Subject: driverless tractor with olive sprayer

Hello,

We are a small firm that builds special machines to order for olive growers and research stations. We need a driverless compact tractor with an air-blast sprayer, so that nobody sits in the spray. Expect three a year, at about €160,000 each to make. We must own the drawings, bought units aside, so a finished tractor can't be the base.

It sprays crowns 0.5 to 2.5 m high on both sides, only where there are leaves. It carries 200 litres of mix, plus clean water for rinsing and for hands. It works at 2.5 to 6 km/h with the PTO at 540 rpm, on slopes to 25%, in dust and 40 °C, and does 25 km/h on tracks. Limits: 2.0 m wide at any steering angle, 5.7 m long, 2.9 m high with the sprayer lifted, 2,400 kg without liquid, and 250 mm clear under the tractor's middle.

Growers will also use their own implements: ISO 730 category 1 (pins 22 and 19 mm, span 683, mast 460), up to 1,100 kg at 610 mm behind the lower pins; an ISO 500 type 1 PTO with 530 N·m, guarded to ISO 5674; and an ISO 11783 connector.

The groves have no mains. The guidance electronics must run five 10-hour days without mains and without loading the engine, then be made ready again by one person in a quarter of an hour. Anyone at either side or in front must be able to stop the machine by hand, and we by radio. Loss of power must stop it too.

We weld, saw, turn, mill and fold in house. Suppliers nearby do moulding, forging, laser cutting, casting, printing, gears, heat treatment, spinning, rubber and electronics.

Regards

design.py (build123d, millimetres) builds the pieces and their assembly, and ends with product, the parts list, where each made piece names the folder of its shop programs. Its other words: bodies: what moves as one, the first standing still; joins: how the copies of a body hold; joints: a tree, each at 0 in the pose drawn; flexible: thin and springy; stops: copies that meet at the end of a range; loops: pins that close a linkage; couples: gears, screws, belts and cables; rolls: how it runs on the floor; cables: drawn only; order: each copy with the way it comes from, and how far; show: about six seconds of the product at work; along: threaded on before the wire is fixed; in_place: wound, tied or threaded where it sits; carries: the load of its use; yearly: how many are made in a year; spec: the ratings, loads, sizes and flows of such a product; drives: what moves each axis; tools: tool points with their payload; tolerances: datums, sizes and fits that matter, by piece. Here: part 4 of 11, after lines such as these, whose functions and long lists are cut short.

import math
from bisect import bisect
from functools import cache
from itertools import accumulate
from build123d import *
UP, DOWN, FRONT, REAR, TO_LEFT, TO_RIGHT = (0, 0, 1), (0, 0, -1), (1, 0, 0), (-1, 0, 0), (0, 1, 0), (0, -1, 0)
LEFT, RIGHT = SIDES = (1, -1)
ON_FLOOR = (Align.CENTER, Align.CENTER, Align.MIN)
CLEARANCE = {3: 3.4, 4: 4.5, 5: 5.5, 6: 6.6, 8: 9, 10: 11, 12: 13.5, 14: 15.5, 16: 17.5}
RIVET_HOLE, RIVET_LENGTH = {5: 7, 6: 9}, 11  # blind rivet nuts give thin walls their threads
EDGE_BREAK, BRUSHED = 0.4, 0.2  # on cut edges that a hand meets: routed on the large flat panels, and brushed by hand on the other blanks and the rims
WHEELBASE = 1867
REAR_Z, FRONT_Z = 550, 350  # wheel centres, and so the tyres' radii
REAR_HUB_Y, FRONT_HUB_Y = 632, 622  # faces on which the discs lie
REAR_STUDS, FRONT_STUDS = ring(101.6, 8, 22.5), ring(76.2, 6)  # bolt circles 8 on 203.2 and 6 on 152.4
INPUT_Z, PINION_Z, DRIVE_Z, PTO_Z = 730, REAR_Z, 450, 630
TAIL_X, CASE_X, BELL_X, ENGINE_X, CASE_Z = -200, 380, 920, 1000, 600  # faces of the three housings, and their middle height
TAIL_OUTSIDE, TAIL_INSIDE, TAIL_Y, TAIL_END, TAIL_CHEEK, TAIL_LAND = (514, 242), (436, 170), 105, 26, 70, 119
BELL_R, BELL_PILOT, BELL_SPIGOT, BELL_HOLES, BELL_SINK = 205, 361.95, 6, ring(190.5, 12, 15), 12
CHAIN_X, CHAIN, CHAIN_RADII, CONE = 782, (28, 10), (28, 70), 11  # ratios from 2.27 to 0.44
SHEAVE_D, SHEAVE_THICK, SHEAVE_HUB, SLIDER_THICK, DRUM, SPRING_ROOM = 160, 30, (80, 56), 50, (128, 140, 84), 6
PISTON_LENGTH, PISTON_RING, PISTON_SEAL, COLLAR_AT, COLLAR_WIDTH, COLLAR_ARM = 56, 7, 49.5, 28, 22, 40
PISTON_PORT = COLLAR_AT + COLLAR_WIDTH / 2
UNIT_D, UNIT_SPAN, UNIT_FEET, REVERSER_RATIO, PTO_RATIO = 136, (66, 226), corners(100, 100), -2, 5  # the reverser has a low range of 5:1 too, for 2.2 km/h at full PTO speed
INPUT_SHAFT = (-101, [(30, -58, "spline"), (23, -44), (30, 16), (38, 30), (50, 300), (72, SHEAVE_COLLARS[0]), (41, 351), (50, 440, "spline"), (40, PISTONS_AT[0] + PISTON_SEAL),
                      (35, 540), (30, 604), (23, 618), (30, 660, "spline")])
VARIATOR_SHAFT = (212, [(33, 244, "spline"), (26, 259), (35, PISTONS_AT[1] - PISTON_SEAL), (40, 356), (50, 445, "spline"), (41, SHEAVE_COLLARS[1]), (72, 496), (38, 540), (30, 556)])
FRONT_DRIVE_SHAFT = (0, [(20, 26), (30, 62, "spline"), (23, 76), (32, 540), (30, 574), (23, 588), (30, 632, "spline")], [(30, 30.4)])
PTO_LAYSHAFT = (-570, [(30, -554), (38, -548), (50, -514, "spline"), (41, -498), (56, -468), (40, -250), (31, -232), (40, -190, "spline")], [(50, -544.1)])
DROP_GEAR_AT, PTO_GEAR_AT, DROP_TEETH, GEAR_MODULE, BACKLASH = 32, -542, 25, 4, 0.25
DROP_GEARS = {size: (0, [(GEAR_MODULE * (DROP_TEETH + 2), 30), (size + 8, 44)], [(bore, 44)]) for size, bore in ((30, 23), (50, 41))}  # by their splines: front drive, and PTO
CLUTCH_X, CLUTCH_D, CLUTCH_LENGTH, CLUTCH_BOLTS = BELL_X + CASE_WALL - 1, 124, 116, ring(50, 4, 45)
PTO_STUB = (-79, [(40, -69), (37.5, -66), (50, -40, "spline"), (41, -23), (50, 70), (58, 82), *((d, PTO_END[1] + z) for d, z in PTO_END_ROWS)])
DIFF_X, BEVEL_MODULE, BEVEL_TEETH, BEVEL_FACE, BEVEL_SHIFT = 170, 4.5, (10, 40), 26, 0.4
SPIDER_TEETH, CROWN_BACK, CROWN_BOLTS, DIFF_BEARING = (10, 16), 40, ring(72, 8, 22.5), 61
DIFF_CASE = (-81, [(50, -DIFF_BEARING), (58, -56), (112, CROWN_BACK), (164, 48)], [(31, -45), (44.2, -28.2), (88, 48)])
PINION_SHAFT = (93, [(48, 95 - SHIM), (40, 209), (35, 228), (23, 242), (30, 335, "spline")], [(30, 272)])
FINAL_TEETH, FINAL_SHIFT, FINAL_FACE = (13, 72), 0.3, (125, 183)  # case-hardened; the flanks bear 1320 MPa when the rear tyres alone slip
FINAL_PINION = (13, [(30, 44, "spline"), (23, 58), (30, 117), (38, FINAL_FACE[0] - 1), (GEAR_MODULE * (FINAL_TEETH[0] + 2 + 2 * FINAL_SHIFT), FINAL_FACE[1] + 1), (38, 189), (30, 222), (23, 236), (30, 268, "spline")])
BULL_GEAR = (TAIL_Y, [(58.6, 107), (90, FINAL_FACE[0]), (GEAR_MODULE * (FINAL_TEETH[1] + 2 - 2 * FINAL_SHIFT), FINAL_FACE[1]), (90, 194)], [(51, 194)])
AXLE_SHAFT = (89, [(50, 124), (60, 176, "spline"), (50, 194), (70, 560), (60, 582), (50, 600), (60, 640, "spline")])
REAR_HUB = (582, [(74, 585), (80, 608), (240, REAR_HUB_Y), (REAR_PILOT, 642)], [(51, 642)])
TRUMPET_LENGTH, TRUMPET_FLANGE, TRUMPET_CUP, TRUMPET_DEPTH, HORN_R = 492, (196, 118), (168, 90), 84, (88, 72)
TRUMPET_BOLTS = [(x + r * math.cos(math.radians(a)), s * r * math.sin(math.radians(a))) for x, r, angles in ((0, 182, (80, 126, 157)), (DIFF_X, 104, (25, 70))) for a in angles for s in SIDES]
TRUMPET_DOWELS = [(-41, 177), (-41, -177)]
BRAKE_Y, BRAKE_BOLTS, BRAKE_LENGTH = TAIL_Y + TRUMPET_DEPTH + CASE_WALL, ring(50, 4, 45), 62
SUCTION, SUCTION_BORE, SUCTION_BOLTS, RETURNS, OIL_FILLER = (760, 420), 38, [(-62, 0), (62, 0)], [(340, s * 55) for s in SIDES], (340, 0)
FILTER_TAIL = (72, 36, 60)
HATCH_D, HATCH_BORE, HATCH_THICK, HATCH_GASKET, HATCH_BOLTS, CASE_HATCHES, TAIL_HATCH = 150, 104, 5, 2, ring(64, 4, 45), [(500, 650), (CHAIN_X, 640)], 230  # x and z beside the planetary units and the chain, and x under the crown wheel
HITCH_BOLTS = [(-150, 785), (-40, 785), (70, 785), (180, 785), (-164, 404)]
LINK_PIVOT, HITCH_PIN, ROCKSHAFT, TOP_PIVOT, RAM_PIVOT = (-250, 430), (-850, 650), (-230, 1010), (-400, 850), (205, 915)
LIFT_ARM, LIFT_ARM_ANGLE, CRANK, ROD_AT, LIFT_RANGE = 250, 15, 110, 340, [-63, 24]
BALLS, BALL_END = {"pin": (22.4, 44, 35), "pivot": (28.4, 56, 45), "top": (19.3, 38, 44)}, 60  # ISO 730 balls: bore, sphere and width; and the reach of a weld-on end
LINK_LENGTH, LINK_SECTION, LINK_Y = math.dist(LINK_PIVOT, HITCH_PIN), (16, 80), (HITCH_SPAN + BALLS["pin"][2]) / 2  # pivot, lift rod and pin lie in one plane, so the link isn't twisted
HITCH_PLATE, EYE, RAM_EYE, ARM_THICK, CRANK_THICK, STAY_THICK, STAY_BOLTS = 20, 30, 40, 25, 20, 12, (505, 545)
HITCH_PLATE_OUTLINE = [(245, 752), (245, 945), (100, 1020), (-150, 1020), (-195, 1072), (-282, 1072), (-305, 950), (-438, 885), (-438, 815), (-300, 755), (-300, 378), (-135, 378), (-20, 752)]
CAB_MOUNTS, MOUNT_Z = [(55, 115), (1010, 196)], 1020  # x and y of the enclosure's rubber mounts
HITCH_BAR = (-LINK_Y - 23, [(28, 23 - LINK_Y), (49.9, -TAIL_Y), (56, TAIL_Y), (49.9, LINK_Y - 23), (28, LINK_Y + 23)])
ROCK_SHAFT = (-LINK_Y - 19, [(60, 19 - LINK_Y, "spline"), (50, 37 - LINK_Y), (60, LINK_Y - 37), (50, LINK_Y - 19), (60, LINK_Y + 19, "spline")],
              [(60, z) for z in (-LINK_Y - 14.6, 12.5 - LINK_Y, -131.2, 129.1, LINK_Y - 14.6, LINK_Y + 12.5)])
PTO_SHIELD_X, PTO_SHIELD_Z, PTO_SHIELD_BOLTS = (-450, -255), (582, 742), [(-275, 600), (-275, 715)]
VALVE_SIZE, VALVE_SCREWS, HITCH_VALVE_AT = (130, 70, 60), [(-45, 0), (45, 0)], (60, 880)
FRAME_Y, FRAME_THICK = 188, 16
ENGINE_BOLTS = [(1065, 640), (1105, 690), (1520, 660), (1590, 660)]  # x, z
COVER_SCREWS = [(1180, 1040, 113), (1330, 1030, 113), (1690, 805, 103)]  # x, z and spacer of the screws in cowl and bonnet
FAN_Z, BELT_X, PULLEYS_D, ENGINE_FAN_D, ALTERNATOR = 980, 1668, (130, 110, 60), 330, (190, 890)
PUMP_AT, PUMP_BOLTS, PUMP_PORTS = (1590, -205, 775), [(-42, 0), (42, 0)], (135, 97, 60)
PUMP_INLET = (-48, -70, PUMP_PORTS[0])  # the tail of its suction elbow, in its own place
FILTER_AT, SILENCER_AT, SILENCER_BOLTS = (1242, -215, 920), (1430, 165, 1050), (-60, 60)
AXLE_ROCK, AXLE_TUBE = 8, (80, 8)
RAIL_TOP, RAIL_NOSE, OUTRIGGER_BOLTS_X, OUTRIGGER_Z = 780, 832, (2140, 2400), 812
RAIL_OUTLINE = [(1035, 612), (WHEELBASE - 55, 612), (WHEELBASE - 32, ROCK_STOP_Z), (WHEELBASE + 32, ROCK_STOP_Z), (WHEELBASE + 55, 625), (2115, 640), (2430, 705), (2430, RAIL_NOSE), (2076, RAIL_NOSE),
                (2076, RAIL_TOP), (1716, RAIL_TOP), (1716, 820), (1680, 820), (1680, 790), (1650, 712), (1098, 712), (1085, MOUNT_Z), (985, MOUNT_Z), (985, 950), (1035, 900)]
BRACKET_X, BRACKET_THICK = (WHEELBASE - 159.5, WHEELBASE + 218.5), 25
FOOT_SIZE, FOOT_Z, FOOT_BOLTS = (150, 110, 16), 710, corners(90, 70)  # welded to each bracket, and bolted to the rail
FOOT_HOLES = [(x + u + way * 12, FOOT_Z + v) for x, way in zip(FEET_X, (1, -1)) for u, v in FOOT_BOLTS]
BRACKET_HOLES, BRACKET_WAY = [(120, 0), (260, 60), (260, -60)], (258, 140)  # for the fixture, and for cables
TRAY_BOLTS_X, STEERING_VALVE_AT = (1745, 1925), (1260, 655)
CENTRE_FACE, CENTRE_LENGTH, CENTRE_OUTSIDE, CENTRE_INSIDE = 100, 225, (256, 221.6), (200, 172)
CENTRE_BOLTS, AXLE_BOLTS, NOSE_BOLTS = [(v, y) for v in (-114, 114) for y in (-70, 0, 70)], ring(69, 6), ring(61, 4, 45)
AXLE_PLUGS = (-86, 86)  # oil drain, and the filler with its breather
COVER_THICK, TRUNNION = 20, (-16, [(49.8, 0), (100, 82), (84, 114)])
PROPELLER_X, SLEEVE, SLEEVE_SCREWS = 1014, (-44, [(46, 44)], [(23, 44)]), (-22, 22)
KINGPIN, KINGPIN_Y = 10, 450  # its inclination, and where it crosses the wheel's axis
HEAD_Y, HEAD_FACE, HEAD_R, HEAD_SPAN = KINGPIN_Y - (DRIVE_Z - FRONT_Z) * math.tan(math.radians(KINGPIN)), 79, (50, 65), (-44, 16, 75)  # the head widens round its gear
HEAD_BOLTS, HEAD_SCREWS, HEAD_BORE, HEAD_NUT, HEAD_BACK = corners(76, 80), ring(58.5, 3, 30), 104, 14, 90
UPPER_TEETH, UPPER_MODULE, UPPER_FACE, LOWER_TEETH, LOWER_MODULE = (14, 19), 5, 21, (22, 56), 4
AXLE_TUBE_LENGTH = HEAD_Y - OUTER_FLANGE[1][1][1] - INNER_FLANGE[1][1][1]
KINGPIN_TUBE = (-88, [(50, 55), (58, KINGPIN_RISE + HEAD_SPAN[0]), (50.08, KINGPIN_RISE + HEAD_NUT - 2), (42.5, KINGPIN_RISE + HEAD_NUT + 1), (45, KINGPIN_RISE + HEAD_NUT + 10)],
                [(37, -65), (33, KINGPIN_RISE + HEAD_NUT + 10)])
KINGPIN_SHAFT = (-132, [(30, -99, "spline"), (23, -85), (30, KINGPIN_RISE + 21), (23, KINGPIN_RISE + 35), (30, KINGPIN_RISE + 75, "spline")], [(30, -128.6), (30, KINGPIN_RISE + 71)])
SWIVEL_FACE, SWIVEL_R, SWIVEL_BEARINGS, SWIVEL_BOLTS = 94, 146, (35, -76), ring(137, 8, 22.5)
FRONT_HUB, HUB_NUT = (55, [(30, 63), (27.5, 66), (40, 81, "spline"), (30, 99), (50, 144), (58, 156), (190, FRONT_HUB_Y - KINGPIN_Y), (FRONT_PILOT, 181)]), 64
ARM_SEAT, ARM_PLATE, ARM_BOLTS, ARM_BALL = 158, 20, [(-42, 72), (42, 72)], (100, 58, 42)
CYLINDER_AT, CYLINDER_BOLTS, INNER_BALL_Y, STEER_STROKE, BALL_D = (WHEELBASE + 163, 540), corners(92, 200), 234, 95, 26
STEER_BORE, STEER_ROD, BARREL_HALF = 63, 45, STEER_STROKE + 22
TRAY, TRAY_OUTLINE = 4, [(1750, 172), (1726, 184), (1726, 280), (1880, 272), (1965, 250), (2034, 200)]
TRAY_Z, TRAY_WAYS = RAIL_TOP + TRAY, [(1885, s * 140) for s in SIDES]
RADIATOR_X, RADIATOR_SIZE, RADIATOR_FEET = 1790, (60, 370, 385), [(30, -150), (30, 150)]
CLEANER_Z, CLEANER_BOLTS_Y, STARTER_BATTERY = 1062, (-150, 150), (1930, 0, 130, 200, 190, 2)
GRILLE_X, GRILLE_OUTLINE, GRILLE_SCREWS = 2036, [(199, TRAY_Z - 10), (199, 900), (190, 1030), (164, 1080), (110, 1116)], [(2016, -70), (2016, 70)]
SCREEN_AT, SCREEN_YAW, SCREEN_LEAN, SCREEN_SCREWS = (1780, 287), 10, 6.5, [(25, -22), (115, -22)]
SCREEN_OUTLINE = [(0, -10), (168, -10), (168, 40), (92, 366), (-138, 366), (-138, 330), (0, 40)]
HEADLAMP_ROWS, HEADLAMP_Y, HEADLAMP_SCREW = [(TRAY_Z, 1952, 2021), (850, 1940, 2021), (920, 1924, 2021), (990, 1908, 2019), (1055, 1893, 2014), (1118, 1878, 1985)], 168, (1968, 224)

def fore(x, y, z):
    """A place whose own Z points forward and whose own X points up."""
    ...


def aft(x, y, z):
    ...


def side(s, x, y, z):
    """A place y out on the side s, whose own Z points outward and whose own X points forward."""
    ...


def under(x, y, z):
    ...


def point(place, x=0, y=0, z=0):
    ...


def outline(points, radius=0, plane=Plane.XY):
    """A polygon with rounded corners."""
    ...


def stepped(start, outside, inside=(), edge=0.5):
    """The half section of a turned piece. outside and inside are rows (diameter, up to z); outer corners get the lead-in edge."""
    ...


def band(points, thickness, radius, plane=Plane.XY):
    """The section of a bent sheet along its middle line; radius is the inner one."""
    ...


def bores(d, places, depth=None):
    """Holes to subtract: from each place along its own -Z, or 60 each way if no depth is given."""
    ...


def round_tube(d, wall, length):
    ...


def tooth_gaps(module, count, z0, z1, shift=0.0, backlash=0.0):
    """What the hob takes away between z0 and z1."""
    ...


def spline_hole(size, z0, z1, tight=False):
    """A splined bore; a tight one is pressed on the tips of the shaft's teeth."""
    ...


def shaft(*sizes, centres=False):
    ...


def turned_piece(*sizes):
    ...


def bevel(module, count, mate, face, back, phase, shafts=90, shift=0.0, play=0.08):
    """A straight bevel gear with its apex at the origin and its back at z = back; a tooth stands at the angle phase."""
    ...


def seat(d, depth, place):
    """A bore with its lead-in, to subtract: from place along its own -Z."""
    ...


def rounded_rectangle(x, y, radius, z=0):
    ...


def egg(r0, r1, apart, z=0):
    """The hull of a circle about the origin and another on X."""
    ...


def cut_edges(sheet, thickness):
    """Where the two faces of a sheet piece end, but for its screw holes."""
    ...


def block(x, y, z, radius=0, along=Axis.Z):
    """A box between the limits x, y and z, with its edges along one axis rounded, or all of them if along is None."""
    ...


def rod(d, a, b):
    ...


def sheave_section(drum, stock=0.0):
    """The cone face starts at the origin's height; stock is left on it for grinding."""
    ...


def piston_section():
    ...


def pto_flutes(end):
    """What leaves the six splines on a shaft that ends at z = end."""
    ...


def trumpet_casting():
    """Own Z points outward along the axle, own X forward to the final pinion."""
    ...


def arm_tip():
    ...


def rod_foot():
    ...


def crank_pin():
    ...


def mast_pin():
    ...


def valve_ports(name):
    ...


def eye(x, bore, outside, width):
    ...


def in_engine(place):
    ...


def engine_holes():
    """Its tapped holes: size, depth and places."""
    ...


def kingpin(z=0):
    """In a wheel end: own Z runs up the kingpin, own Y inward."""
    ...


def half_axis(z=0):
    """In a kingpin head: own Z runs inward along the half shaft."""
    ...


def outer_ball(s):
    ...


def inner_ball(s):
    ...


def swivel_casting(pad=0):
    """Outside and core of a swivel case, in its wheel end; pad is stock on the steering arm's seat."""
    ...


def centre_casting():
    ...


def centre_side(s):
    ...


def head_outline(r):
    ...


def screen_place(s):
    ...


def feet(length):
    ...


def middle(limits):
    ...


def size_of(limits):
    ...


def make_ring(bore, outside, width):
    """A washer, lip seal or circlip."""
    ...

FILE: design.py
@cache
def make_hatch():
    with BuildPart() as p:
        Cylinder(HATCH_D / 2, HATCH_THICK, align=ON_FLOOR)
        add(bores(CLEARANCE[8], HATCH_BOLTS), mode=Mode.SUBTRACT)
    return p.part


def make_hatch_gasket():
    with BuildPart() as p:
        add(make_ring(HATCH_BORE, HATCH_D, HATCH_GASKET))
        add(bores(CLEARANCE[8], HATCH_BOLTS), mode=Mode.SUBTRACT)
    return p.part


@cache
def make_oil_filter():
    """A flanged head with its hose tail, which points forward, and the spin-on can."""
    x, y, z = FILTER_TAIL
    with BuildPart() as p:
        add([block((-72, 72), (-28, 28), (0, 10), 20), block((-32, 32), (-28, y + 26), (8, z + 28), 8), Pos(0, 0, z + 26) * turned_piece(0, [(96, 140)], (), 6), rod(SUCTION_BORE + 4, (30, y, z), FILTER_TAIL)])
        add([rod(SUCTION_BORE - 2, (0, 0, 0), (0, 0, 16)), rod(SUCTION_BORE - 2, (40, y, z), FILTER_TAIL), *bores(CLEARANCE[8], [(*b, 10) for b in SUCTION_BOLTS], 10)], mode=Mode.SUBTRACT)
    return p.part


@cache
def make_trumpet():
    outside, room = trumpet_casting()
    with BuildPart() as p:
        add(outside)
        add(room, mode=Mode.SUBTRACT)
        add([seat(110, 37, (0, 0, TRUMPET_LENGTH)), *bores(114, [(0, 0, TRUMPET_LENGTH - 11)], 4), seat(62, 16, under(DIFF_X, 0, TRUMPET_DEPTH))] + bores(96, [(0, 0, TRUMPET_LENGTH)]) + bores(52, [(DIFF_X, 0, TRUMPET_DEPTH)]), mode=Mode.SUBTRACT)
        add(bores(CLEARANCE[12], TRUMPET_BOLTS) + bores(10.05, TRUMPET_DOWELS) + bores(8, [(DIFF_X + x, y, TRUMPET_DEPTH) for x, y in BRAKE_BOLTS]), mode=Mode.SUBTRACT)
    return p.part


@cache
def make_input_shaft():
    return shaft(*INPUT_SHAFT, centres=True)


@cache
def make_variator_shaft():
    return shaft(*VARIATOR_SHAFT, centres=True)


@cache
def make_front_drive_shaft():
    return shaft(*FRONT_DRIVE_SHAFT)


@cache
def make_pto_layshaft():
    return shaft(*PTO_LAYSHAFT, centres=True)


@cache
def make_pto_stub():
    with BuildPart() as p:
        add(shaft(*PTO_STUB, centres=True))
        add(pto_flutes(PTO_STUB[1][-1][1]), mode=Mode.SUBTRACT)
    return p.part


@cache
def make_sheave(drum):
    with BuildPart() as p:
        revolve(sheave_section(drum), Axis.Z)
        add(spline_hole(50, -1, SHEAVE_HUB[1] + 1, not drum), mode=Mode.SUBTRACT)
    return p.part


@cache
def make_sheave_piston():
    with BuildPart() as p:
        revolve(piston_section(), Axis.Z)
        add(bores(5, [fore(31, 0, PISTON_PORT)], 12), mode=Mode.SUBTRACT)
    return p.part


@cache
def make_oil_collar():
    """It rides on a piston's hub; the standpipe in its arm, along own X, feeds it and keeps it from turning."""
    half = COLLAR_WIDTH / 2
    with BuildPart() as p:
        add([rod(92, (0, 0, -half), (0, 0, half)), block((30, 116), (-12, 12), (-8, 8)), block((88, 116), (-12, 12), (-COLLAR_ARM - 12, 8))])
        add([rod(60.1, (0, 0, -half), (0, 0, half)), rod(68, (0, 0, -3), (0, 0, 3)), rod(6, (30, 0, 0), (96, 0, 0)), rod(6, (96, 0, 3), (96, 0, -COLLAR_ARM - 2))], mode=Mode.SUBTRACT)
        add(bores(12, [fore(116, 0, -COLLAR_ARM)], 23), mode=Mode.SUBTRACT)
    return p.part


def make_splined(size, *sizes):
    """A turned piece with a splined bore."""
    with BuildPart() as p:
        revolve(stepped(*sizes), Axis.Z)
        add(spline_hole(size, sizes[0] - 1, sizes[1][-1][1] + 1), mode=Mode.SUBTRACT)
    return p.part


@cache
def make_variator_chain():
    """About the input shaft; the other pulley lies along own X."""
    with BuildPart() as p:
        with BuildSketch():
            add(egg(*(r + CHAIN[1] for r in CHAIN_RADII), INPUT_Z - PINION_Z))
            add(egg(*CHAIN_RADII, INPUT_Z - PINION_Z), mode=Mode.SUBTRACT)
        extrude(amount=CHAIN[0] / 2, both=True)
    return p.part


@cache
def make_unit_case():
    """A planetary unit on four feet."""
    low, high = UNIT_SPAN
    with BuildPart() as p:
        revolve(stepped(low, [(UNIT_D, low + 14), (UNIT_D - 8, high - 40), (UNIT_D, high - 26), (UNIT_D - 20, high)], [(50.4, high)], 2), Axis.Z)
        add([rod(20, (*f, 0), (*f, low + 14)) for f in UNIT_FEET])
        add(bores(10, [under(*f, 0) for f in UNIT_FEET], 30), mode=Mode.SUBTRACT)
    return p.part


@cache
def make_unit_shaft(size=30):
    """Input or output of a planetary unit, from the unit's middle outward."""
    reach = (UNIT_SPAN[1] - UNIT_SPAN[0]) / 2 + 4
    with BuildPart() as p:
        revolve(stepped(0.05, [(50, reach)]), Axis.Z)
        add(spline_hole(size, reach - 44, reach + 1, True), mode=Mode.SUBTRACT)
    return p.part


@cache
def make_clutch_case():
    """Its port stands out to the left."""
    with BuildPart() as p:
        revolve(stepped(0, [(CLUTCH_D, 70), (CLUTCH_D - 6, CLUTCH_LENGTH)], [(56, 24), (70.4, CLUTCH_LENGTH)], 1), Axis.Z)
        add(rod(18, (0, -58, 40), (0, -80, 40)))
        add(bores(CLEARANCE[8], [(*b, CLUTCH_LENGTH) for b in CLUTCH_BOLTS], CLUTCH_LENGTH), mode=Mode.SUBTRACT)
    return p.part


@cache
def make_clutch_hub():
    """From the gap between the two shafts outward."""
    with BuildPart() as p:
        revolve(stepped(0.5, [(70, 45)]), Axis.Z)
        add(spline_hole(30, 0, 46, True), mode=Mode.SUBTRACT)
    return p.part


@cache
def make_drop_gear(size=30):
    with BuildPart() as p:
        add(make_splined(size, *DROP_GEARS[size]))
        add(tooth_gaps(GEAR_MODULE, DROP_TEETH, -1, 31, 0, BACKLASH), mode=Mode.SUBTRACT)
    return p.part


def make_flanged(sizes, d, holes):
    """A turned piece with a ring of holes."""
    with BuildPart() as p:
        revolve(stepped(*sizes), Axis.Z)
        add(bores(d, [(*h, sizes[1][-1][1] + 1) for h in holes], 400), mode=Mode.SUBTRACT)
    return p.part


@cache
def make_bevel_pinion():
    with BuildPart() as p:
        add(bevel(BEVEL_MODULE, *BEVEL_TEETH, BEVEL_FACE, PINION_SHAFT[0], 270, shift=BEVEL_SHIFT))
        add(shaft(*PINION_SHAFT))
    return p.part


@cache
def make_crown_wheel():
    with BuildPart() as p:
        add(bevel(BEVEL_MODULE, *BEVEL_TEETH[::-1], BEVEL_FACE, CROWN_BACK, 180 / BEVEL_TEETH[1], shift=-BEVEL_SHIFT))
        add(bores(112, [(0, 0, 0)]) + bores(10, [(*b, CROWN_BACK) for b in CROWN_BOLTS], 14), mode=Mode.SUBTRACT)
    return p.part


@cache
def make_side_gear():
    with BuildPart() as p:
        add(bevel(GEAR_MODULE, *SPIDER_TEETH[::-1], 12, 28, 180 / SPIDER_TEETH[1], shift=-0.2, play=0.015))
        add(rod(44, (0, 0, 27), (0, 0, 44)))
        add(spline_hole(30, 0, 45, True), mode=Mode.SUBTRACT)
    return p.part


@cache
def make_spider_gear():
    with BuildPart() as p:
        add(bevel(GEAR_MODULE, *SPIDER_TEETH, 12, 40, 0, shift=0.2, play=0.015))
        add(bores(16.15, [(0, 0, 0)]), mode=Mode.SUBTRACT)
    return p.part


@cache
def make_spider_washer():
    """Flat against its gear, and curved to the case's bore, so that it can't turn."""
    with BuildPart() as p:
        add(Pos(0, 0, 40.05) * make_ring(16.15, 30, 5))
        add(rod(DIFF_CASE[2][2][0] - 0.05, (-20, 0, 0), (20, 0, 0)), mode=Mode.INTERSECT)
    return p.part


@cache
def make_diff_case():
    with BuildPart() as p:
        add(make_flanged(DIFF_CASE, CLEARANCE[10], CROWN_BOLTS))
        add(bores(16, [fore(0, 0, 0)]), mode=Mode.SUBTRACT)
    return p.part


@cache
def make_final_pinion():
    with BuildPart() as p:
        add(shaft(*FINAL_PINION))
        add(tooth_gaps(GEAR_MODULE, FINAL_TEETH[0], FINAL_FACE[0] - 2, FINAL_FACE[1] + 2, FINAL_SHIFT, BACKLASH), mode=Mode.SUBTRACT)
    return p.part


@cache
def make_bull_gear():
    with BuildPart() as p:
        add(make_splined(60, *BULL_GEAR))
        add(tooth_gaps(GEAR_MODULE, FINAL_TEETH[1], FINAL_FACE[0] - 1, FINAL_FACE[1] + 1, -FINAL_SHIFT, BACKLASH), mode=Mode.SUBTRACT)
    return p.part


@cache
def make_axle_shaft():
    with BuildPart() as p:
        add(shaft(*AXLE_SHAFT))
        add(bores(16, [(0, 0, AXLE_SHAFT[1][-1][1])], 38), mode=Mode.SUBTRACT)
    return p.part


@cache
def make_rear_hub():
    with BuildPart() as p:
        add(make_splined(60, *REAR_HUB))
        add(bores(16, [(*b, REAR_HUB_Y) for b in REAR_STUDS]), mode=Mode.SUBTRACT)
    return p.part


@cache
def make_bore_circlip():
    with BuildPart() as p:
        add(make_ring(98, 114, 3.9))
        with Locations((55, 0)):
            Box(30, 20, 10, mode=Mode.SUBTRACT)
    return p.part


@cache
def make_brake_case():
    with BuildPart() as p:
        revolve(stepped(0, [(124, 44), (116, BRAKE_LENGTH)], [(70.4, BRAKE_LENGTH - 4), (0, BRAKE_LENGTH)], 1), Axis.Z)
        add(bores(CLEARANCE[8], [(*b, 30) for b in BRAKE_BOLTS]), mode=Mode.SUBTRACT)
    return p.part


@cache
def make_brake_hub():
    with BuildPart() as p:
        revolve(stepped(22, [(70, BRAKE_LENGTH - 6)]), Axis.Z)
        add(spline_hole(30, 0, BRAKE_LENGTH, True), mode=Mode.SUBTRACT)
    return p.part


def make_plain(sizes):
    return turned_piece(*sizes)


@cache
def make_hitch_plate(s):
    """The left one is tapped for the top link's pin, which passes through the right one."""
    hole = lambda x, z: side(LEFT, x, 0, z)
    with BuildPart() as p:
        with BuildSketch(Plane.XZ):
            add(outline(HITCH_PLATE_OUTLINE, 12))
            with Locations((0, REAR_Z)):
                Circle(TRUMPET_FLANGE[0] + 5, mode=Mode.SUBTRACT)
        extrude(amount=HITCH_PLATE / 2, both=True)
        add(bores(CLEARANCE[16], [hole(*b) for b in HITCH_BOLTS]) + bores(68, [hole(*ROCKSHAFT)]) + bores(50, [hole(*LINK_PIVOT)]) + bores(40, [hole(*RAM_PIVOT)]), mode=Mode.SUBTRACT)
        add(bores(16 if s == LEFT else 25, [hole(*TOP_PIVOT)]) + bores(CLEARANCE[6], [hole(*b) for b in PTO_SHIELD_BOLTS]) + bores(10, [(CAB_MOUNTS[0][0], 0, MOUNT_Z)], 26), mode=Mode.SUBTRACT)
        add(bores(CLEARANCE[8], [hole(HITCH_VALVE_AT[0] + x, HITCH_VALVE_AT[1]) for x, _ in VALVE_SCREWS]), mode=Mode.SUBTRACT)
    return p.part


@cache
def make_hitch_bar():
    with BuildPart() as p:
        revolve(stepped(*HITCH_BAR), Axis.Z)
        add(bores(16, [(0, 0, -HITCH_BAR[0]), under(0, 0, HITCH_BAR[0])], 26), mode=Mode.SUBTRACT)
    return p.part


@cache
def make_flanged_bush(bore, outside, length):
    return turned_piece(-length, [(outside + 0.08, 0), (outside + 12, 4)], [(bore + 0.1, 4)])


@cache
def make_rockshaft():
    return shaft(*ROCK_SHAFT, centres=True)


@cache
def make_lever(length, thick, splined):
    """A lift arm, or one cheek of the ram's crank."""
    with BuildPart() as p:
        extrude(egg(50, 26, length, -thick / 2), thick)
        add(spline_hole(60, -thick, thick) if splined else bores(60.3, [(0, 0)]), mode=Mode.SUBTRACT)
        add(bores(20.1 if splined else 25, [(length, 0)]), mode=Mode.SUBTRACT)
    return p.part


@cache
def make_lower_link():
    """The bar between the two ball ends; the origin is at the pivot."""
    thick, high = LINK_SECTION
    with BuildPart() as p:
        extrude(outline([(x, s * y) for s in SIDES for x, y in [(BALL_END, 30), (150, high / 2), (LINK_LENGTH - 150, high / 2), (LINK_LENGTH - BALL_END, 30)][::-s]]), thick / 2, both=True)
        add(bores(20.1, [(ROD_AT, 0)]) + bores(12, [(x, 0) for x in STAY_BOLTS]), mode=Mode.SUBTRACT)
    return p.part


@cache
def make_ball_end(kind):
    """A forged eye, swaged round its ball; its tang points along own X."""
    with BuildPart() as p:
        add([eye(0, 20, BALLS[kind][1] + 30, 22), block((15, BALL_END), (-33, 33), (-11, 11))])
        Sphere(BALLS[kind][1] / 2 + 0.05, mode=Mode.SUBTRACT)
    return p.part


@cache
def make_hitch_ball(kind):
    bore, sphere, width = BALLS[kind]
    with BuildPart() as p:
        Sphere(sphere / 2)
        add(eye(0, bore, sphere + 2, width), mode=Mode.INTERSECT)
    return p.part


@cache
def make_stabiliser():
    """A telescopic strut from the hitch bar to the lower link, with a ball joint at each end. With its pin drawn, the link swings out over an implement's pin, or sways."""
    near, far = TAIL_Y + HITCH_PLATE + 2 + STAY_THICK / 2, LINK_Y - (LINK_SECTION[0] + STAY_THICK) / 2
    a, b = Vector(58, 0, near + 12), Vector(STAY_BOLTS[0] - 42, 0, far - 12)
    on = lambda share: a + (b - a) * share
    with BuildPart() as p:
        add([Pos(0, 0, near) * eye(0, 50.5, 80, STAY_THICK), block((30, 64), (-14, 14), (near - STAY_THICK / 2, near + STAY_THICK / 2))])
        add(block((STAY_BOLTS[0] - 48, STAY_BOLTS[1] + 18), (-20, 20), (far - STAY_THICK / 2, far + STAY_THICK / 2), 8))
        with Locations(a, b):
            Sphere(17)
        add([rod(22, a, b), rod(34, on(0.1), on(0.65)), rod(12, on(0.58) - Vector(0, 30), on(0.58) + Vector(0, 30))])
        add(bores(CLEARANCE[12], [(x, 0, far + STAY_THICK / 2) for x in STAY_BOLTS], STAY_THICK), mode=Mode.SUBTRACT)
    return p.part


@cache
def make_pto_shield():
    (low, high), y = PTO_SHIELD_Z, TAIL_Y - 1
    with BuildPart() as p:
        extrude(band([(-y, low), (-y, high), (y, high), (y, low)], 2, 3, Plane.YZ.offset(middle(PTO_SHIELD_X))), size_of(PTO_SHIELD_X) / 2, both=True)
        add(bores(RIVET_HOLE[6], [side(s, x, y, z) for s in SIDES for x, z in PTO_SHIELD_BOLTS]), mode=Mode.SUBTRACT)
    return p.part


@cache
def make_lift_rod():
    """A levelling rod; the clevis at each end hangs on a cross pin, so that the link may sway. The inner cheeks are tapped."""
    length = math.dist(arm_tip(), rod_foot())
    with BuildPart() as p:
        add([rod(24, (70, 0, 0), (length - 70, 0, 0)), rod(38, (length / 2 - 70, 0, 0), (length / 2 + 70, 0, 0))])
        add([block(x, (-21, 21), (-31, 27), 16) for x in ((-21, 104), (length - 104, length + 21))] + [rod(16, (x, -25, 0), (x, 25, 0)) for x in (87, length - 87)])
        add([block(x, (-30, 30), (-13, 13)) for x in ((-30, 70), (length - 70, length + 30))], mode=Mode.SUBTRACT)
        add(bores(20, [(x, 0, 28) for x in (0, length)], 20) + bores(16, [(0, 0), (length, 0)]), mode=Mode.SUBTRACT)
    return p.part


@cache
def make_top_link():
    length = math.dist(TOP_PIVOT, mast_pin())
    with BuildPart() as p:
        add([eye(0, 25.1, 52, EYE), eye(length, BALLS["top"][0], 54, 22), eye(length, BALLS["top"][0], 30, BALLS["top"][2]), rod(20, (20, 0, 0), (length - 16, 0, 0)), rod(40, (110, 0, 0), (length - 110, 0, 0)), rod(10, (length / 2, 0, -50), (length / 2, 0, 50))])
    return p.part


@cache
def make_ram_barrel():
    with BuildPart() as p:
        add([eye(0, 60.1, 92, RAM_EYE), rod(38, (34, 0, 0), (50, 0, 0)), rod(95, (44, 0, 0), (296, 0, 0)), rod(20, (70, 0, 0), (70, 62, 0))])
        add([rod(80.1, (56, 0, 0), (276, 0, 0)), rod(40.1, (270, 0, 0), (300, 0, 0))], mode=Mode.SUBTRACT)
    return p.part


@cache
def make_ram_rod():
    """From its eye toward the barrel."""
    reach = math.dist(RAM_PIVOT, crank_pin()) - 158
    with BuildPart() as p:
        add([eye(0, 25.1, 52, EYE), rod(26, (20, 0, 0), (50, 0, 0)), rod(40, (48, 0, 0), (reach, 0, 0)), rod(80, (reach - 30, 0, 0), (reach, 0, 0))])
    return p.part


@cache
def make_pin_sleeve():
    return round_tube(42, 8, TAIL_Y - EYE / 2 - 0.5)


@cache
def make_valve_block(name):
    """Manifold, coils and ports; it is screwed on at z = 0."""
    x, y, z = VALVE_SIZE
    with BuildPart() as p:
        Box(x, y, z, align=ON_FLOOR)
        add([rod(36, (-x / 2 - 48, 0, 34), (x / 2 + 48, 0, 34)), *(rod(17, (u, 0, z - 1), (u, 0, z + 18)) for u in valve_ports(name))])
        add(bores(8, [under(*v, 0) for v in VALVE_SCREWS], 20), mode=Mode.SUBTRACT)
    return p.part


@cache
def make_engine_block():
    """Flywheel housing, block, head, sump, manifolds, injection pump, starter and alternator."""
    fan, pump, bowl, silencer = FAN_Z - INPUT_Z, *(point(in_engine(Pos(a))) for a in (PUMP_AT, FILTER_AT, SILENCER_AT))
    dynamo = (ALTERNATOR[0], ALTERNATOR[1] - INPUT_Z)
    with BuildPart() as p:
        add(rod(2 * BELL_R - 4, (0, 0, 0), (130, 0, 0)))
        add([block((30, 131), sorted((s * FRAME_Y, s * 210)), (-150, 150)) for s in SIDES], mode=Mode.SUBTRACT)
        add([block((120, 620), (-150, 150), (-110, 230), 20), block((150, 610), (-120, 120), (-205, -100), 30, None), block((140, 612), (-125, 125), (225, 310), 16),
             block((156, 600), (-62, 50), (290, 385), 22, None), block((615, 645), (-140, 140), (-95, fan + 40), 50, Axis.X), rod(40, (470, 0, 380), (470, 0, 405))])
        add([block((x - ENGINE_X - 28, x - ENGINE_X + 28), (-FRAME_Y, FRAME_Y), (z - INPUT_Z - 22, z - INPUT_Z + 22)) for x, z in ENGINE_BOLTS])
        add([rod(26, (x - ENGINE_X, -FRAME_Y, z - INPUT_Z), (x - ENGINE_X, FRAME_Y, z - INPUT_Z)) for x, z, _ in COVER_SCREWS[:2]])
        add([block((360, 590), (-178, -120), (232, 300), 18, Axis.X), rod(56, (560, -150, 268), (660, -150, 268)), block((355, 510), (60, 180), (240, silencer[2]), 12, Axis.X)])
        add([block((350, 520), (-205, -145), (110, 200), 10, Axis.X), rod(44, (300, -178, 160), (352, -178, 160)), block((bowl[0] - 26, bowl[0] + 26), (bowl[1] - 26, -140), (bowl[2], bowl[2] + 28), 12)])
        add([rod(96, (125, 180, 62), (330, 180, 62)), rod(48, (130, 186, 128), (250, 186, 128)), rod(124, (520, *dynamo), (642, *dynamo)), rod(17, (640, *dynamo), (682, *dynamo)), rod(84, (330, -140, 40), (330, -236, 40))])
        add([block((pump[0], 640), (pump[1] - 42, -135), (pump[2] - 56, pump[2] + 56), 14, Axis.X), rod(20, (640, 0, fan), (740, 0, fan))])
        add([seat(BELL_PILOT, BELL_SPIGOT + 2, aft(0, 0, 0)), rod(344, (-6, 0, 0), (70, 0, 0)), rod(60.2, (0, 0, 0), (650, 0, 0))], mode=Mode.SUBTRACT)
        add([hole for d, depth, places in engine_holes() for hole in bores(d, places, depth)], mode=Mode.SUBTRACT)
    return p.part


@cache
def make_crankshaft():
    """With flywheel, damper hub and belt pulley; own Z along it."""
    belt = BELT_X - ENGINE_X
    with BuildPart() as p:
        revolve(stepped(0, [(70, 14), (200, 24), (320, 66), (60, 648), (PULLEYS_D[0] + 14, belt - 7), (PULLEYS_D[0], belt + 7), (PULLEYS_D[0] + 14, belt + 12)]), Axis.Z)
        add(spline_hole(30, -1, 44), mode=Mode.SUBTRACT)
    return p.part


@cache
def make_engine_fan():
    with BuildPart() as p:
        revolve(stepped(-12, [(PULLEYS_D[1] + 14, -7), (PULLEYS_D[1], 7), (PULLEYS_D[1] + 14, 12), (50, 80), (110, 108)], [(20.1, 73), (0, 108)]), Axis.Z)
        add([Rot(0, 0, 360 * k / 7) * Pos(0, 0, 94) * Rot(20, 0, 0) * block((36, ENGINE_FAN_D / 2 - 4), (-32, 32), (-1.5, 1.5), 14) for k in range(7)])
    return p.part


@cache
def make_alternator_pulley():
    return turned_piece(-12, [(PULLEYS_D[2] + 14, -7), (PULLEYS_D[2], 7), (PULLEYS_D[2] + 14, 12)], [(17.1, 12)])


@cache
def make_fan_belt():
    """Over crankshaft, fan and alternator, which swings to tension it; own X points up, own Y to the right."""
    centres = [Vector(0, 0), Vector(FAN_Z - INPUT_Z, 0), Vector(ALTERNATOR[1] - INPUT_Z, -ALTERNATOR[0])]

    def loop(over):
        wheels = [(c, d / 2 + over) for c, d in zip(centres, PULLEYS_D)]
        pairs = list(zip(wheels, wheels[1:] + wheels[:1]))
        ways = [(b - a).normalized().rotate(Axis.Z, math.degrees(math.acos((r - q) / (b - a).length))) for (a, r), (b, q) in pairs]
        runs = [Edge.make_line(a + way * r, b + way * q) for ((a, r), (b, q)), way in zip(pairs, ways)]
        wraps = [Edge.make_three_point_arc(c + u * r, c + (u + v).normalized() * r, c + v * r) for (c, r), u, v in zip(wheels, ways[-1:] + ways, ways)]
        return Face(Wire(runs + wraps))

    with BuildPart() as p:
        with BuildSketch():
            add(loop(8))
            add(loop(0), mode=Mode.SUBTRACT)
        extrude(amount=6.5, both=True)
    return p.part


@cache
def make_hydraulic_pump():
    x, y, z = PUMP_INLET
    with BuildPart() as p:
        add([block((-55, 55), (-40, 40), (0, 14), 22), block((-31, 31), (-42, 42), (10, 170), 16), *(rod(20, (0, -25, at), (0, -62, at)) for at in PUMP_PORTS[1:])])
        add([block((-24, 24), (y - 24, -30), (z - 24, z + 24), 10, None), rod(SUCTION_BORE + 4, (0, y, z), PUMP_INLET)])
        add(bores(CLEARANCE[10], PUMP_BOLTS), mode=Mode.SUBTRACT)
    return p.part


@cache
def make_fuel_filter():
    return turned_piece(-10, [(6, 0), (66, 22), (58, 84)], (), 2)


@cache
def make_silencer():
    """With its foot, and a tail pipe in a heat shield. The pipe drops close to the engine, 80 from the covers, steps out round the starter below them, and blows to the side."""
    x, out, step, end = -189, 110, -135, -440
    with BuildPart() as p:
        add([rod(124, (-170, 0, 72), (170, 0, 72)), block((-76, 76), (-98, 14), (0, 14), 8), block((-40, 40), (-30, 14), (10, 30)), rod(46, (x - 1, 0, 72), (-160, 0, 72))])
        add([block((x - 25, x + 25), (-25, 45), (47, 97), 22, None), block((x - 27, x + 27), (-7, out + 27), (step - 27, step + 27), 24, None), block((x - 27, x + 27), (out - 27, out + 30), (end - 27, end + 27), 24, None)])
        add([rod(50, (x, 20, 70), (x, 20, step)), rod(52, (x, out, step), (x, out, end)), rod(42, (x, out, end), (x, out + 70, end))])
        add(bores(CLEARANCE[8], [(u, -84) for u in SILENCER_BOLTS]) + [rod(38, (x, out + 10, end), (x, out + 71, end))], mode=Mode.SUBTRACT)
    return p.part


@cache
def make_frame_rail():
    hole = lambda x, z: side(LEFT, x, 0, z)
    with BuildPart() as p:
        extrude(outline(RAIL_OUTLINE, 8, Plane.XZ), FRAME_THICK / 2, both=True)
        add(bores(CLEARANCE[14], [hole(*b) for b in ENGINE_BOLTS + FOOT_HOLES]), mode=Mode.SUBTRACT)
        add(bores(CLEARANCE[10], [hole(x, OUTRIGGER_Z) for x in OUTRIGGER_BOLTS_X]) + bores(CLEARANCE[8], [hole(STEERING_VALVE_AT[0] + x, STEERING_VALVE_AT[1]) for x, _ in VALVE_SCREWS]), mode=Mode.SUBTRACT)
        add(bores(6, [hole(*COVER_SCREWS[2][:2])]) + bores(8, [(x, 0, RAIL_TOP) for x in TRAY_BOLTS_X], 22) + bores(10, [(CAB_MOUNTS[1][0], 0, MOUNT_Z)], 26), mode=Mode.SUBTRACT)
    return p.part

@cache
def make_axle_bracket():
    """Own X points up from the rocking axis."""
    half = [(-74, 30), (-30, 72), (160, 72), (200, FRAME_Y - FOOT_SIZE[2]), (315, FRAME_Y - FOOT_SIZE[2])]
    with BuildPart() as p:
        extrude(outline(half + [(x, -y) for x, y in half[::-1]], 10), BRACKET_THICK / 2, both=True)
        add(bores(92, [(0, 0)]) + bores(CLEARANCE[8], BRACKET_HOLES) + bores(36, [(BRACKET_WAY[0], s * BRACKET_WAY[1]) for s in SIDES]), mode=Mode.SUBTRACT)
    return p.part


@cache
def make_bracket_foot():
    """The bracket stands on its end toward -X."""
    with BuildPart() as p:
        extrude(rounded_rectangle(*FOOT_SIZE[:2], 6), FOOT_SIZE[2] / 2, both=True)
        add(bores(14, [(x + 12, y) for x, y in FOOT_BOLTS]), mode=Mode.SUBTRACT)
    return p.part


@cache
def make_centre_housing():
    outside, room = centre_casting()
    with BuildPart() as p:
        add(outside)
        add(room, mode=Mode.SUBTRACT)
        add([block((-200, 200), sorted((s * TAIL_Y, s * 150)), (-1, CENTRE_LENGTH + 1)) for s in SIDES], mode=Mode.SUBTRACT)
        add([seat(100, 20, centre_side(s)) for s in SIDES] + bores(12, [centre_side(s) * Pos(b) for s in SIDES for b in AXLE_BOLTS], 20), mode=Mode.SUBTRACT)
        add([seat(84, 22, (0, 0, CENTRE_LENGTH))] + bores(12, [(v, 0, CENTRE_LENGTH) for v in AXLE_PLUGS], 22) + bores(8, [(*b, CENTRE_LENGTH) for b in NOSE_BOLTS], 22) + bores(10, [under(*b, 0) for b in CENTRE_BOLTS], 26), mode=Mode.SUBTRACT)
    return p.part


@cache
def make_axle_cover():
    with BuildPart() as p:
        extrude(Pos(11, 0) * rounded_rectangle(280, 250, 20), COVER_THICK)
        add(bores(50, [(0, 0)]) + bores(CLEARANCE[10], CENTRE_BOLTS) + bores(10, [(CYLINDER_AT[1] - DRIVE_Z + v, y) for v, y in CYLINDER_BOLTS]), mode=Mode.SUBTRACT)
    return p.part


@cache
def make_axle_tube():
    return round_tube(*AXLE_TUBE, AXLE_TUBE_LENGTH)


def make_plain_shaft(sizes):
    return shaft(*sizes)


@cache
def make_kingpin_shaft():
    return shaft(*KINGPIN_SHAFT, centres=True)


@cache
def make_coupling_sleeve():
    with BuildPart() as p:
        add(make_splined(30, *SLEEVE))
        add(bores(8, [fore(24, 0, z) for z in SLEEVE_SCREWS], 14), mode=Mode.SUBTRACT)
    return p.part


@cache
def make_kingpin_head():
    """The kingpin tube is shrunk in over 56, and a nut draws its shoulder against the head."""
    low, step, top = HEAD_SPAN
    with BuildPart() as p:
        add([Solid.extrude(Pos(0, 0, z0) * head_outline(r), (0, 0, z1 - z0)) for r, z0, z1 in zip(HEAD_R, HEAD_SPAN, HEAD_SPAN[1:])])
        add(half_axis(HEAD_FACE) * block((-80, 80), (-100, 100), (0, 40)), mode=Mode.SUBTRACT)
        add([seat(HEAD_BORE, top - step - 8, (0, 0, top)), *bores(80, [(0, 0, top)], top - HEAD_NUT), seat(50, HEAD_NUT - low, under(0, 0, low)), seat(80, 45, half_axis(HEAD_FACE))], mode=Mode.SUBTRACT)
        add(bores(10, [half_axis(HEAD_FACE) * Pos(b) for b in HEAD_BOLTS], 18) + bores(6, [(*h, top) for h in HEAD_SCREWS], 13), mode=Mode.SUBTRACT)
    return p.part


@cache
def make_kingpin_tube():
    with BuildPart() as p:
        revolve(stepped(*KINGPIN_TUBE), Axis.Z)
    return p.part


@cache
def make_swivel_case():
    outside, room = swivel_casting()
    with BuildPart() as p:
        add(outside)
        add(room, mode=Mode.SUBTRACT)
        add([seat(80, 20, kingpin(55)), *bores(80, [kingpin(SWIVEL_BEARINGS[1] + 20)], 30), *bores(110, [kingpin(-78)], 120)], mode=Mode.SUBTRACT)
        add([seat(252, 7, (0, 0, SWIVEL_FACE))] + bores(8, [(*b, SWIVEL_FACE) for b in SWIVEL_BOLTS], 17) + bores(16, [side(LEFT, x, ARM_SEAT, z) for x, z in ARM_BOLTS], 26), mode=Mode.SUBTRACT)
    return p.part


@cache
def make_hubbed_bevel(module, teeth_, face, back, phase, hub, size, shoulder=0):
    """A bevel gear for shafts at 80 degrees; hub is (diameter, from, to), and its thrust goes into a bearing at the shoulder."""
    with BuildPart() as p:
        add(bevel(module, *teeth_, face, back, phase, 90 - KINGPIN))
        add(rod(hub[0], (0, 0, hub[1]), (0, 0, hub[2])))
        if shoulder:
            add(rod(hub[0] + 7, (0, 0, back), (0, 0, shoulder)))
        add(spline_hole(size, 0, 150, True), mode=Mode.SUBTRACT)
    return p.part


@cache
def make_hub_gear():
    with BuildPart() as p:
        add(make_hubbed_bevel(LOWER_MODULE, LOWER_TEETH[::-1], 26, 80, 270 + 180 / LOWER_TEETH[1], (58, 70, 98), 40))
        add(rod(166, (0, 0, 40), (0, 0, 64)), mode=Mode.SUBTRACT)
    return p.part


@cache
def make_front_hub():
    with BuildPart() as p:
        add(shaft(*FRONT_HUB))
        add(bores(14, [(*b, FRONT_HUB_Y - KINGPIN_Y) for b in FRONT_STUDS], 20), mode=Mode.SUBTRACT)
    return p.part


@cache
def make_steering_arm():
    x, y, _ = ARM_BALL
    with BuildPart() as p:
        extrude(outline([(-64, 52), (50, 46), (x + 20, y - 20), (x + 22, y + 14), (64, 92), (-64, 92)], 14), ARM_PLATE / 2, both=True)
        add(bores(CLEARANCE[16], ARM_BOLTS) + bores(14, [(x, y)]), mode=Mode.SUBTRACT)
    return p.part


@cache
def make_steering_barrel():
    """Own Z runs across the tractor, own X forward."""
    back, half, foot = WHEELBASE + CENTRE_FACE + COVER_THICK - CYLINDER_AT[0], BARREL_HALF, CYLINDER_BOLTS[0][1]
    with BuildPart() as p:
        add([rod(STEER_BORE + 10, (0, 0, -half), (0, 0, half)), *(block((back, 38), (-58, 58), (z - 15, z + 15), 6, Axis.X) for z in (-foot, foot)), *(rod(18, (20, 0, z), (52, 0, z)) for z in (-foot, foot))])
        add([rod(STEER_BORE + 0.1, (0, 0, 12 - half), (0, 0, half - 12)), rod(STEER_ROD + 0.1, (0, 0, -half), (0, 0, half))] + bores(CLEARANCE[10], [fore(0, v, z) for v, z in CYLINDER_BOLTS]), mode=Mode.SUBTRACT)
    return p.part


@cache
def make_steering_rod():
    end = INNER_BALL_Y - 22
    with BuildPart() as p:
        revolve(stepped(-end, [(STEER_ROD, -10), (STEER_BORE, 10), (STEER_ROD, end)]), Axis.Z)
        add(bores(14, [(0, 0, end), under(0, 0, -end)], 22), mode=Mode.SUBTRACT)
    return p.part


@cache
def make_ball_stud(height):
    """The origin is the ball's centre; the stud points to -Z."""
    with BuildPart() as p:
        Sphere(BALL_D / 2)
        revolve(outline([(0, -height - 18), (7, -height - 18), (7, -height), (11, -height), (11, 3 - height), (7.4, -10.5), (0, -10.5)], plane=Plane.XZ), Axis.Z)
    return p.part


@cache
def make_track_rod():
    """The inner socket opens along the rod, the outer one downward."""
    length = (outer_ball(LEFT).position - inner_ball(LEFT).position).length
    with BuildPart() as p:
        with Locations((0, 0, 0), (length, 0, 0)):
            Sphere(20)
        add([rod(24, (15, 0, 0), (length - 15, 0, 0)), rod(30, (60, 0, 0), (110, 0, 0))])
        with Locations((0, 0, 0), (length, 0, 0)):
            Sphere(BALL_D / 2 + 0.05, mode=Mode.SUBTRACT)
        add([Solid.make_cone(8, 58, 20, Plane(at + way * 3, z_dir=way)) for at, way in ((Vector(), Vector(REAR)), (Vector(length, 0), Vector(DOWN)))], mode=Mode.SUBTRACT)
    return p.part


@cache
def make_nose_tray():
    with BuildPart() as p:
        extrude(outline(TRAY_OUTLINE + [(x, -y) for x, y in TRAY_OUTLINE[::-1]], 4), TRAY)
        add(bores(CLEARANCE[8], [(x, s * (FRAME_Y + FRAME_THICK / 2)) for x in TRAY_BOLTS_X for s in SIDES] + [(RADIATOR_X + x, y) for x, y in RADIATOR_FEET]), mode=Mode.SUBTRACT)
        add(bores(CLEARANCE[6], [(HEADLAMP_SCREW[0], s * HEADLAMP_SCREW[1]) for s in SIDES] + [point(Pos(STARTER_BATTERY[:2]) * f)[:2] for f in feet(STARTER_BATTERY[2])]), mode=Mode.SUBTRACT)
        add(bores(RIVET_HOLE[6], GRILLE_SCREWS + [point(screen_place(s), x, s * y)[:2] for s in SIDES for x, y in SCREEN_SCREWS]) + bores(36, TRAY_WAYS), mode=Mode.SUBTRACT)
    return p.part


@cache
def make_radiator():
    """Water and oil cores with their tanks, filler and fan shroud; the origin is under its back."""
    deep, wide, high = RADIATOR_SIZE
    fan = FAN_Z - TRAY_Z
    with BuildPart() as p:
        add([block((0, deep), (-wide / 2, wide / 2), (0, high), 14, Axis.X), rod(ENGINE_FAN_D + 28, (-45, 0, fan), (1, 0, fan)), rod(44, (30, 0, high - 1), (30, 0, high + 26))])
        add([rod(ENGINE_FAN_D + 20, (-46, 0, fan), (0, 0, fan)), *(block((deep - 5, deep + 1), (-135, 135), (z, z + 7)) for z in range(40, 225, 14))], mode=Mode.SUBTRACT)
        add(bores(8, [under(*f, 0) for f in RADIATOR_FEET] + [fore(deep, y, CLEANER_Z - TRAY_Z) for y in CLEANER_BOLTS_Y], 20), mode=Mode.SUBTRACT)
    return p.part


@cache
def make_air_cleaner():
    """Own Z runs across the tractor; its foot lies at x = 0."""
    with BuildPart() as p:
        add([Pos(72, 0, 0) * turned_piece(-128, [(108, -112), (124, 90), (116, 128)], (), 4), block((0, 6), (-18, 18), (-163, 163)), block((4, 24), (-18, 18), (-90, 80))])
        add(bores(CLEARANCE[8], [fore(0, 0, y) for y in CLEANER_BOLTS_Y]), mode=Mode.SUBTRACT)
    return p.part


@cache
def make_grille():
    with BuildPart() as p:
        extrude(band([(GRILLE_X, 1200), (GRILLE_X, TRAY_Z + 1), (GRILLE_X - 34, TRAY_Z + 1)], 2, 2, Plane.XZ), 210, both=True)
        extrude(outline(GRILLE_OUTLINE + [(-y, z) for y, z in GRILLE_OUTLINE[::-1]], 0, Plane.YZ.offset(1900)), 200, mode=Mode.INTERSECT)
        add([block((1900, 2100), sorted((s * 120, s * 300)), (700, TRAY_Z + 8)) for s in SIDES], mode=Mode.SUBTRACT)
        with BuildSketch(Plane.YZ.offset(GRILLE_X)):
            with Locations((0, 945)):
                with GridLocations(104, 22, 3, 12):
                    SlotOverall(92, 11)
        extrude(amount=3, both=True, mode=Mode.SUBTRACT)
        add(bores(CLEARANCE[6], [(*g, TRAY_Z) for g in GRILLE_SCREWS], 4) + bores(CLEARANCE[6], [(*g, TRAY_Z + 4) for g in GRILLE_SCREWS], 4), mode=Mode.SUBTRACT)
    return p.part


@cache
def make_vent_screen(s, edge=BRUSHED):
    """A slotted plate behind the bonnet's vent, with a foot."""
    wall = Plane((0, 0, 1), FRONT, (0, -math.cos(math.radians(SCREEN_LEAN)), -math.sin(math.radians(SCREEN_LEAN))))
    with BuildPart() as p:
        extrude(band([(-36, 1), (0, 1), tuple(wall.from_local_coords((0, 380)))[1:]], 2, 2, Plane.YZ), 200, both=True)
        extrude(outline(SCREEN_OUTLINE, 0, wall), 60, both=True, mode=Mode.INTERSECT)
        with BuildSketch(wall):
            with Locations(*[(u - 0.3 * v, v) for v in range(95, 335, 14) for u in (62, 122)]):
                SlotOverall(52, 5)
        extrude(amount=3, both=True, mode=Mode.SUBTRACT)
        add(bores(CLEARANCE[6], [(*h, 4) for h in SCREEN_SCREWS], 6), mode=Mode.SUBTRACT)
        if edge:
            chamfer(cut_edges(p.part.solid(), 2), edge)
        if s == RIGHT:
            mirror(about=Plane.XZ, mode=Mode.REPLACE)
    return p.part
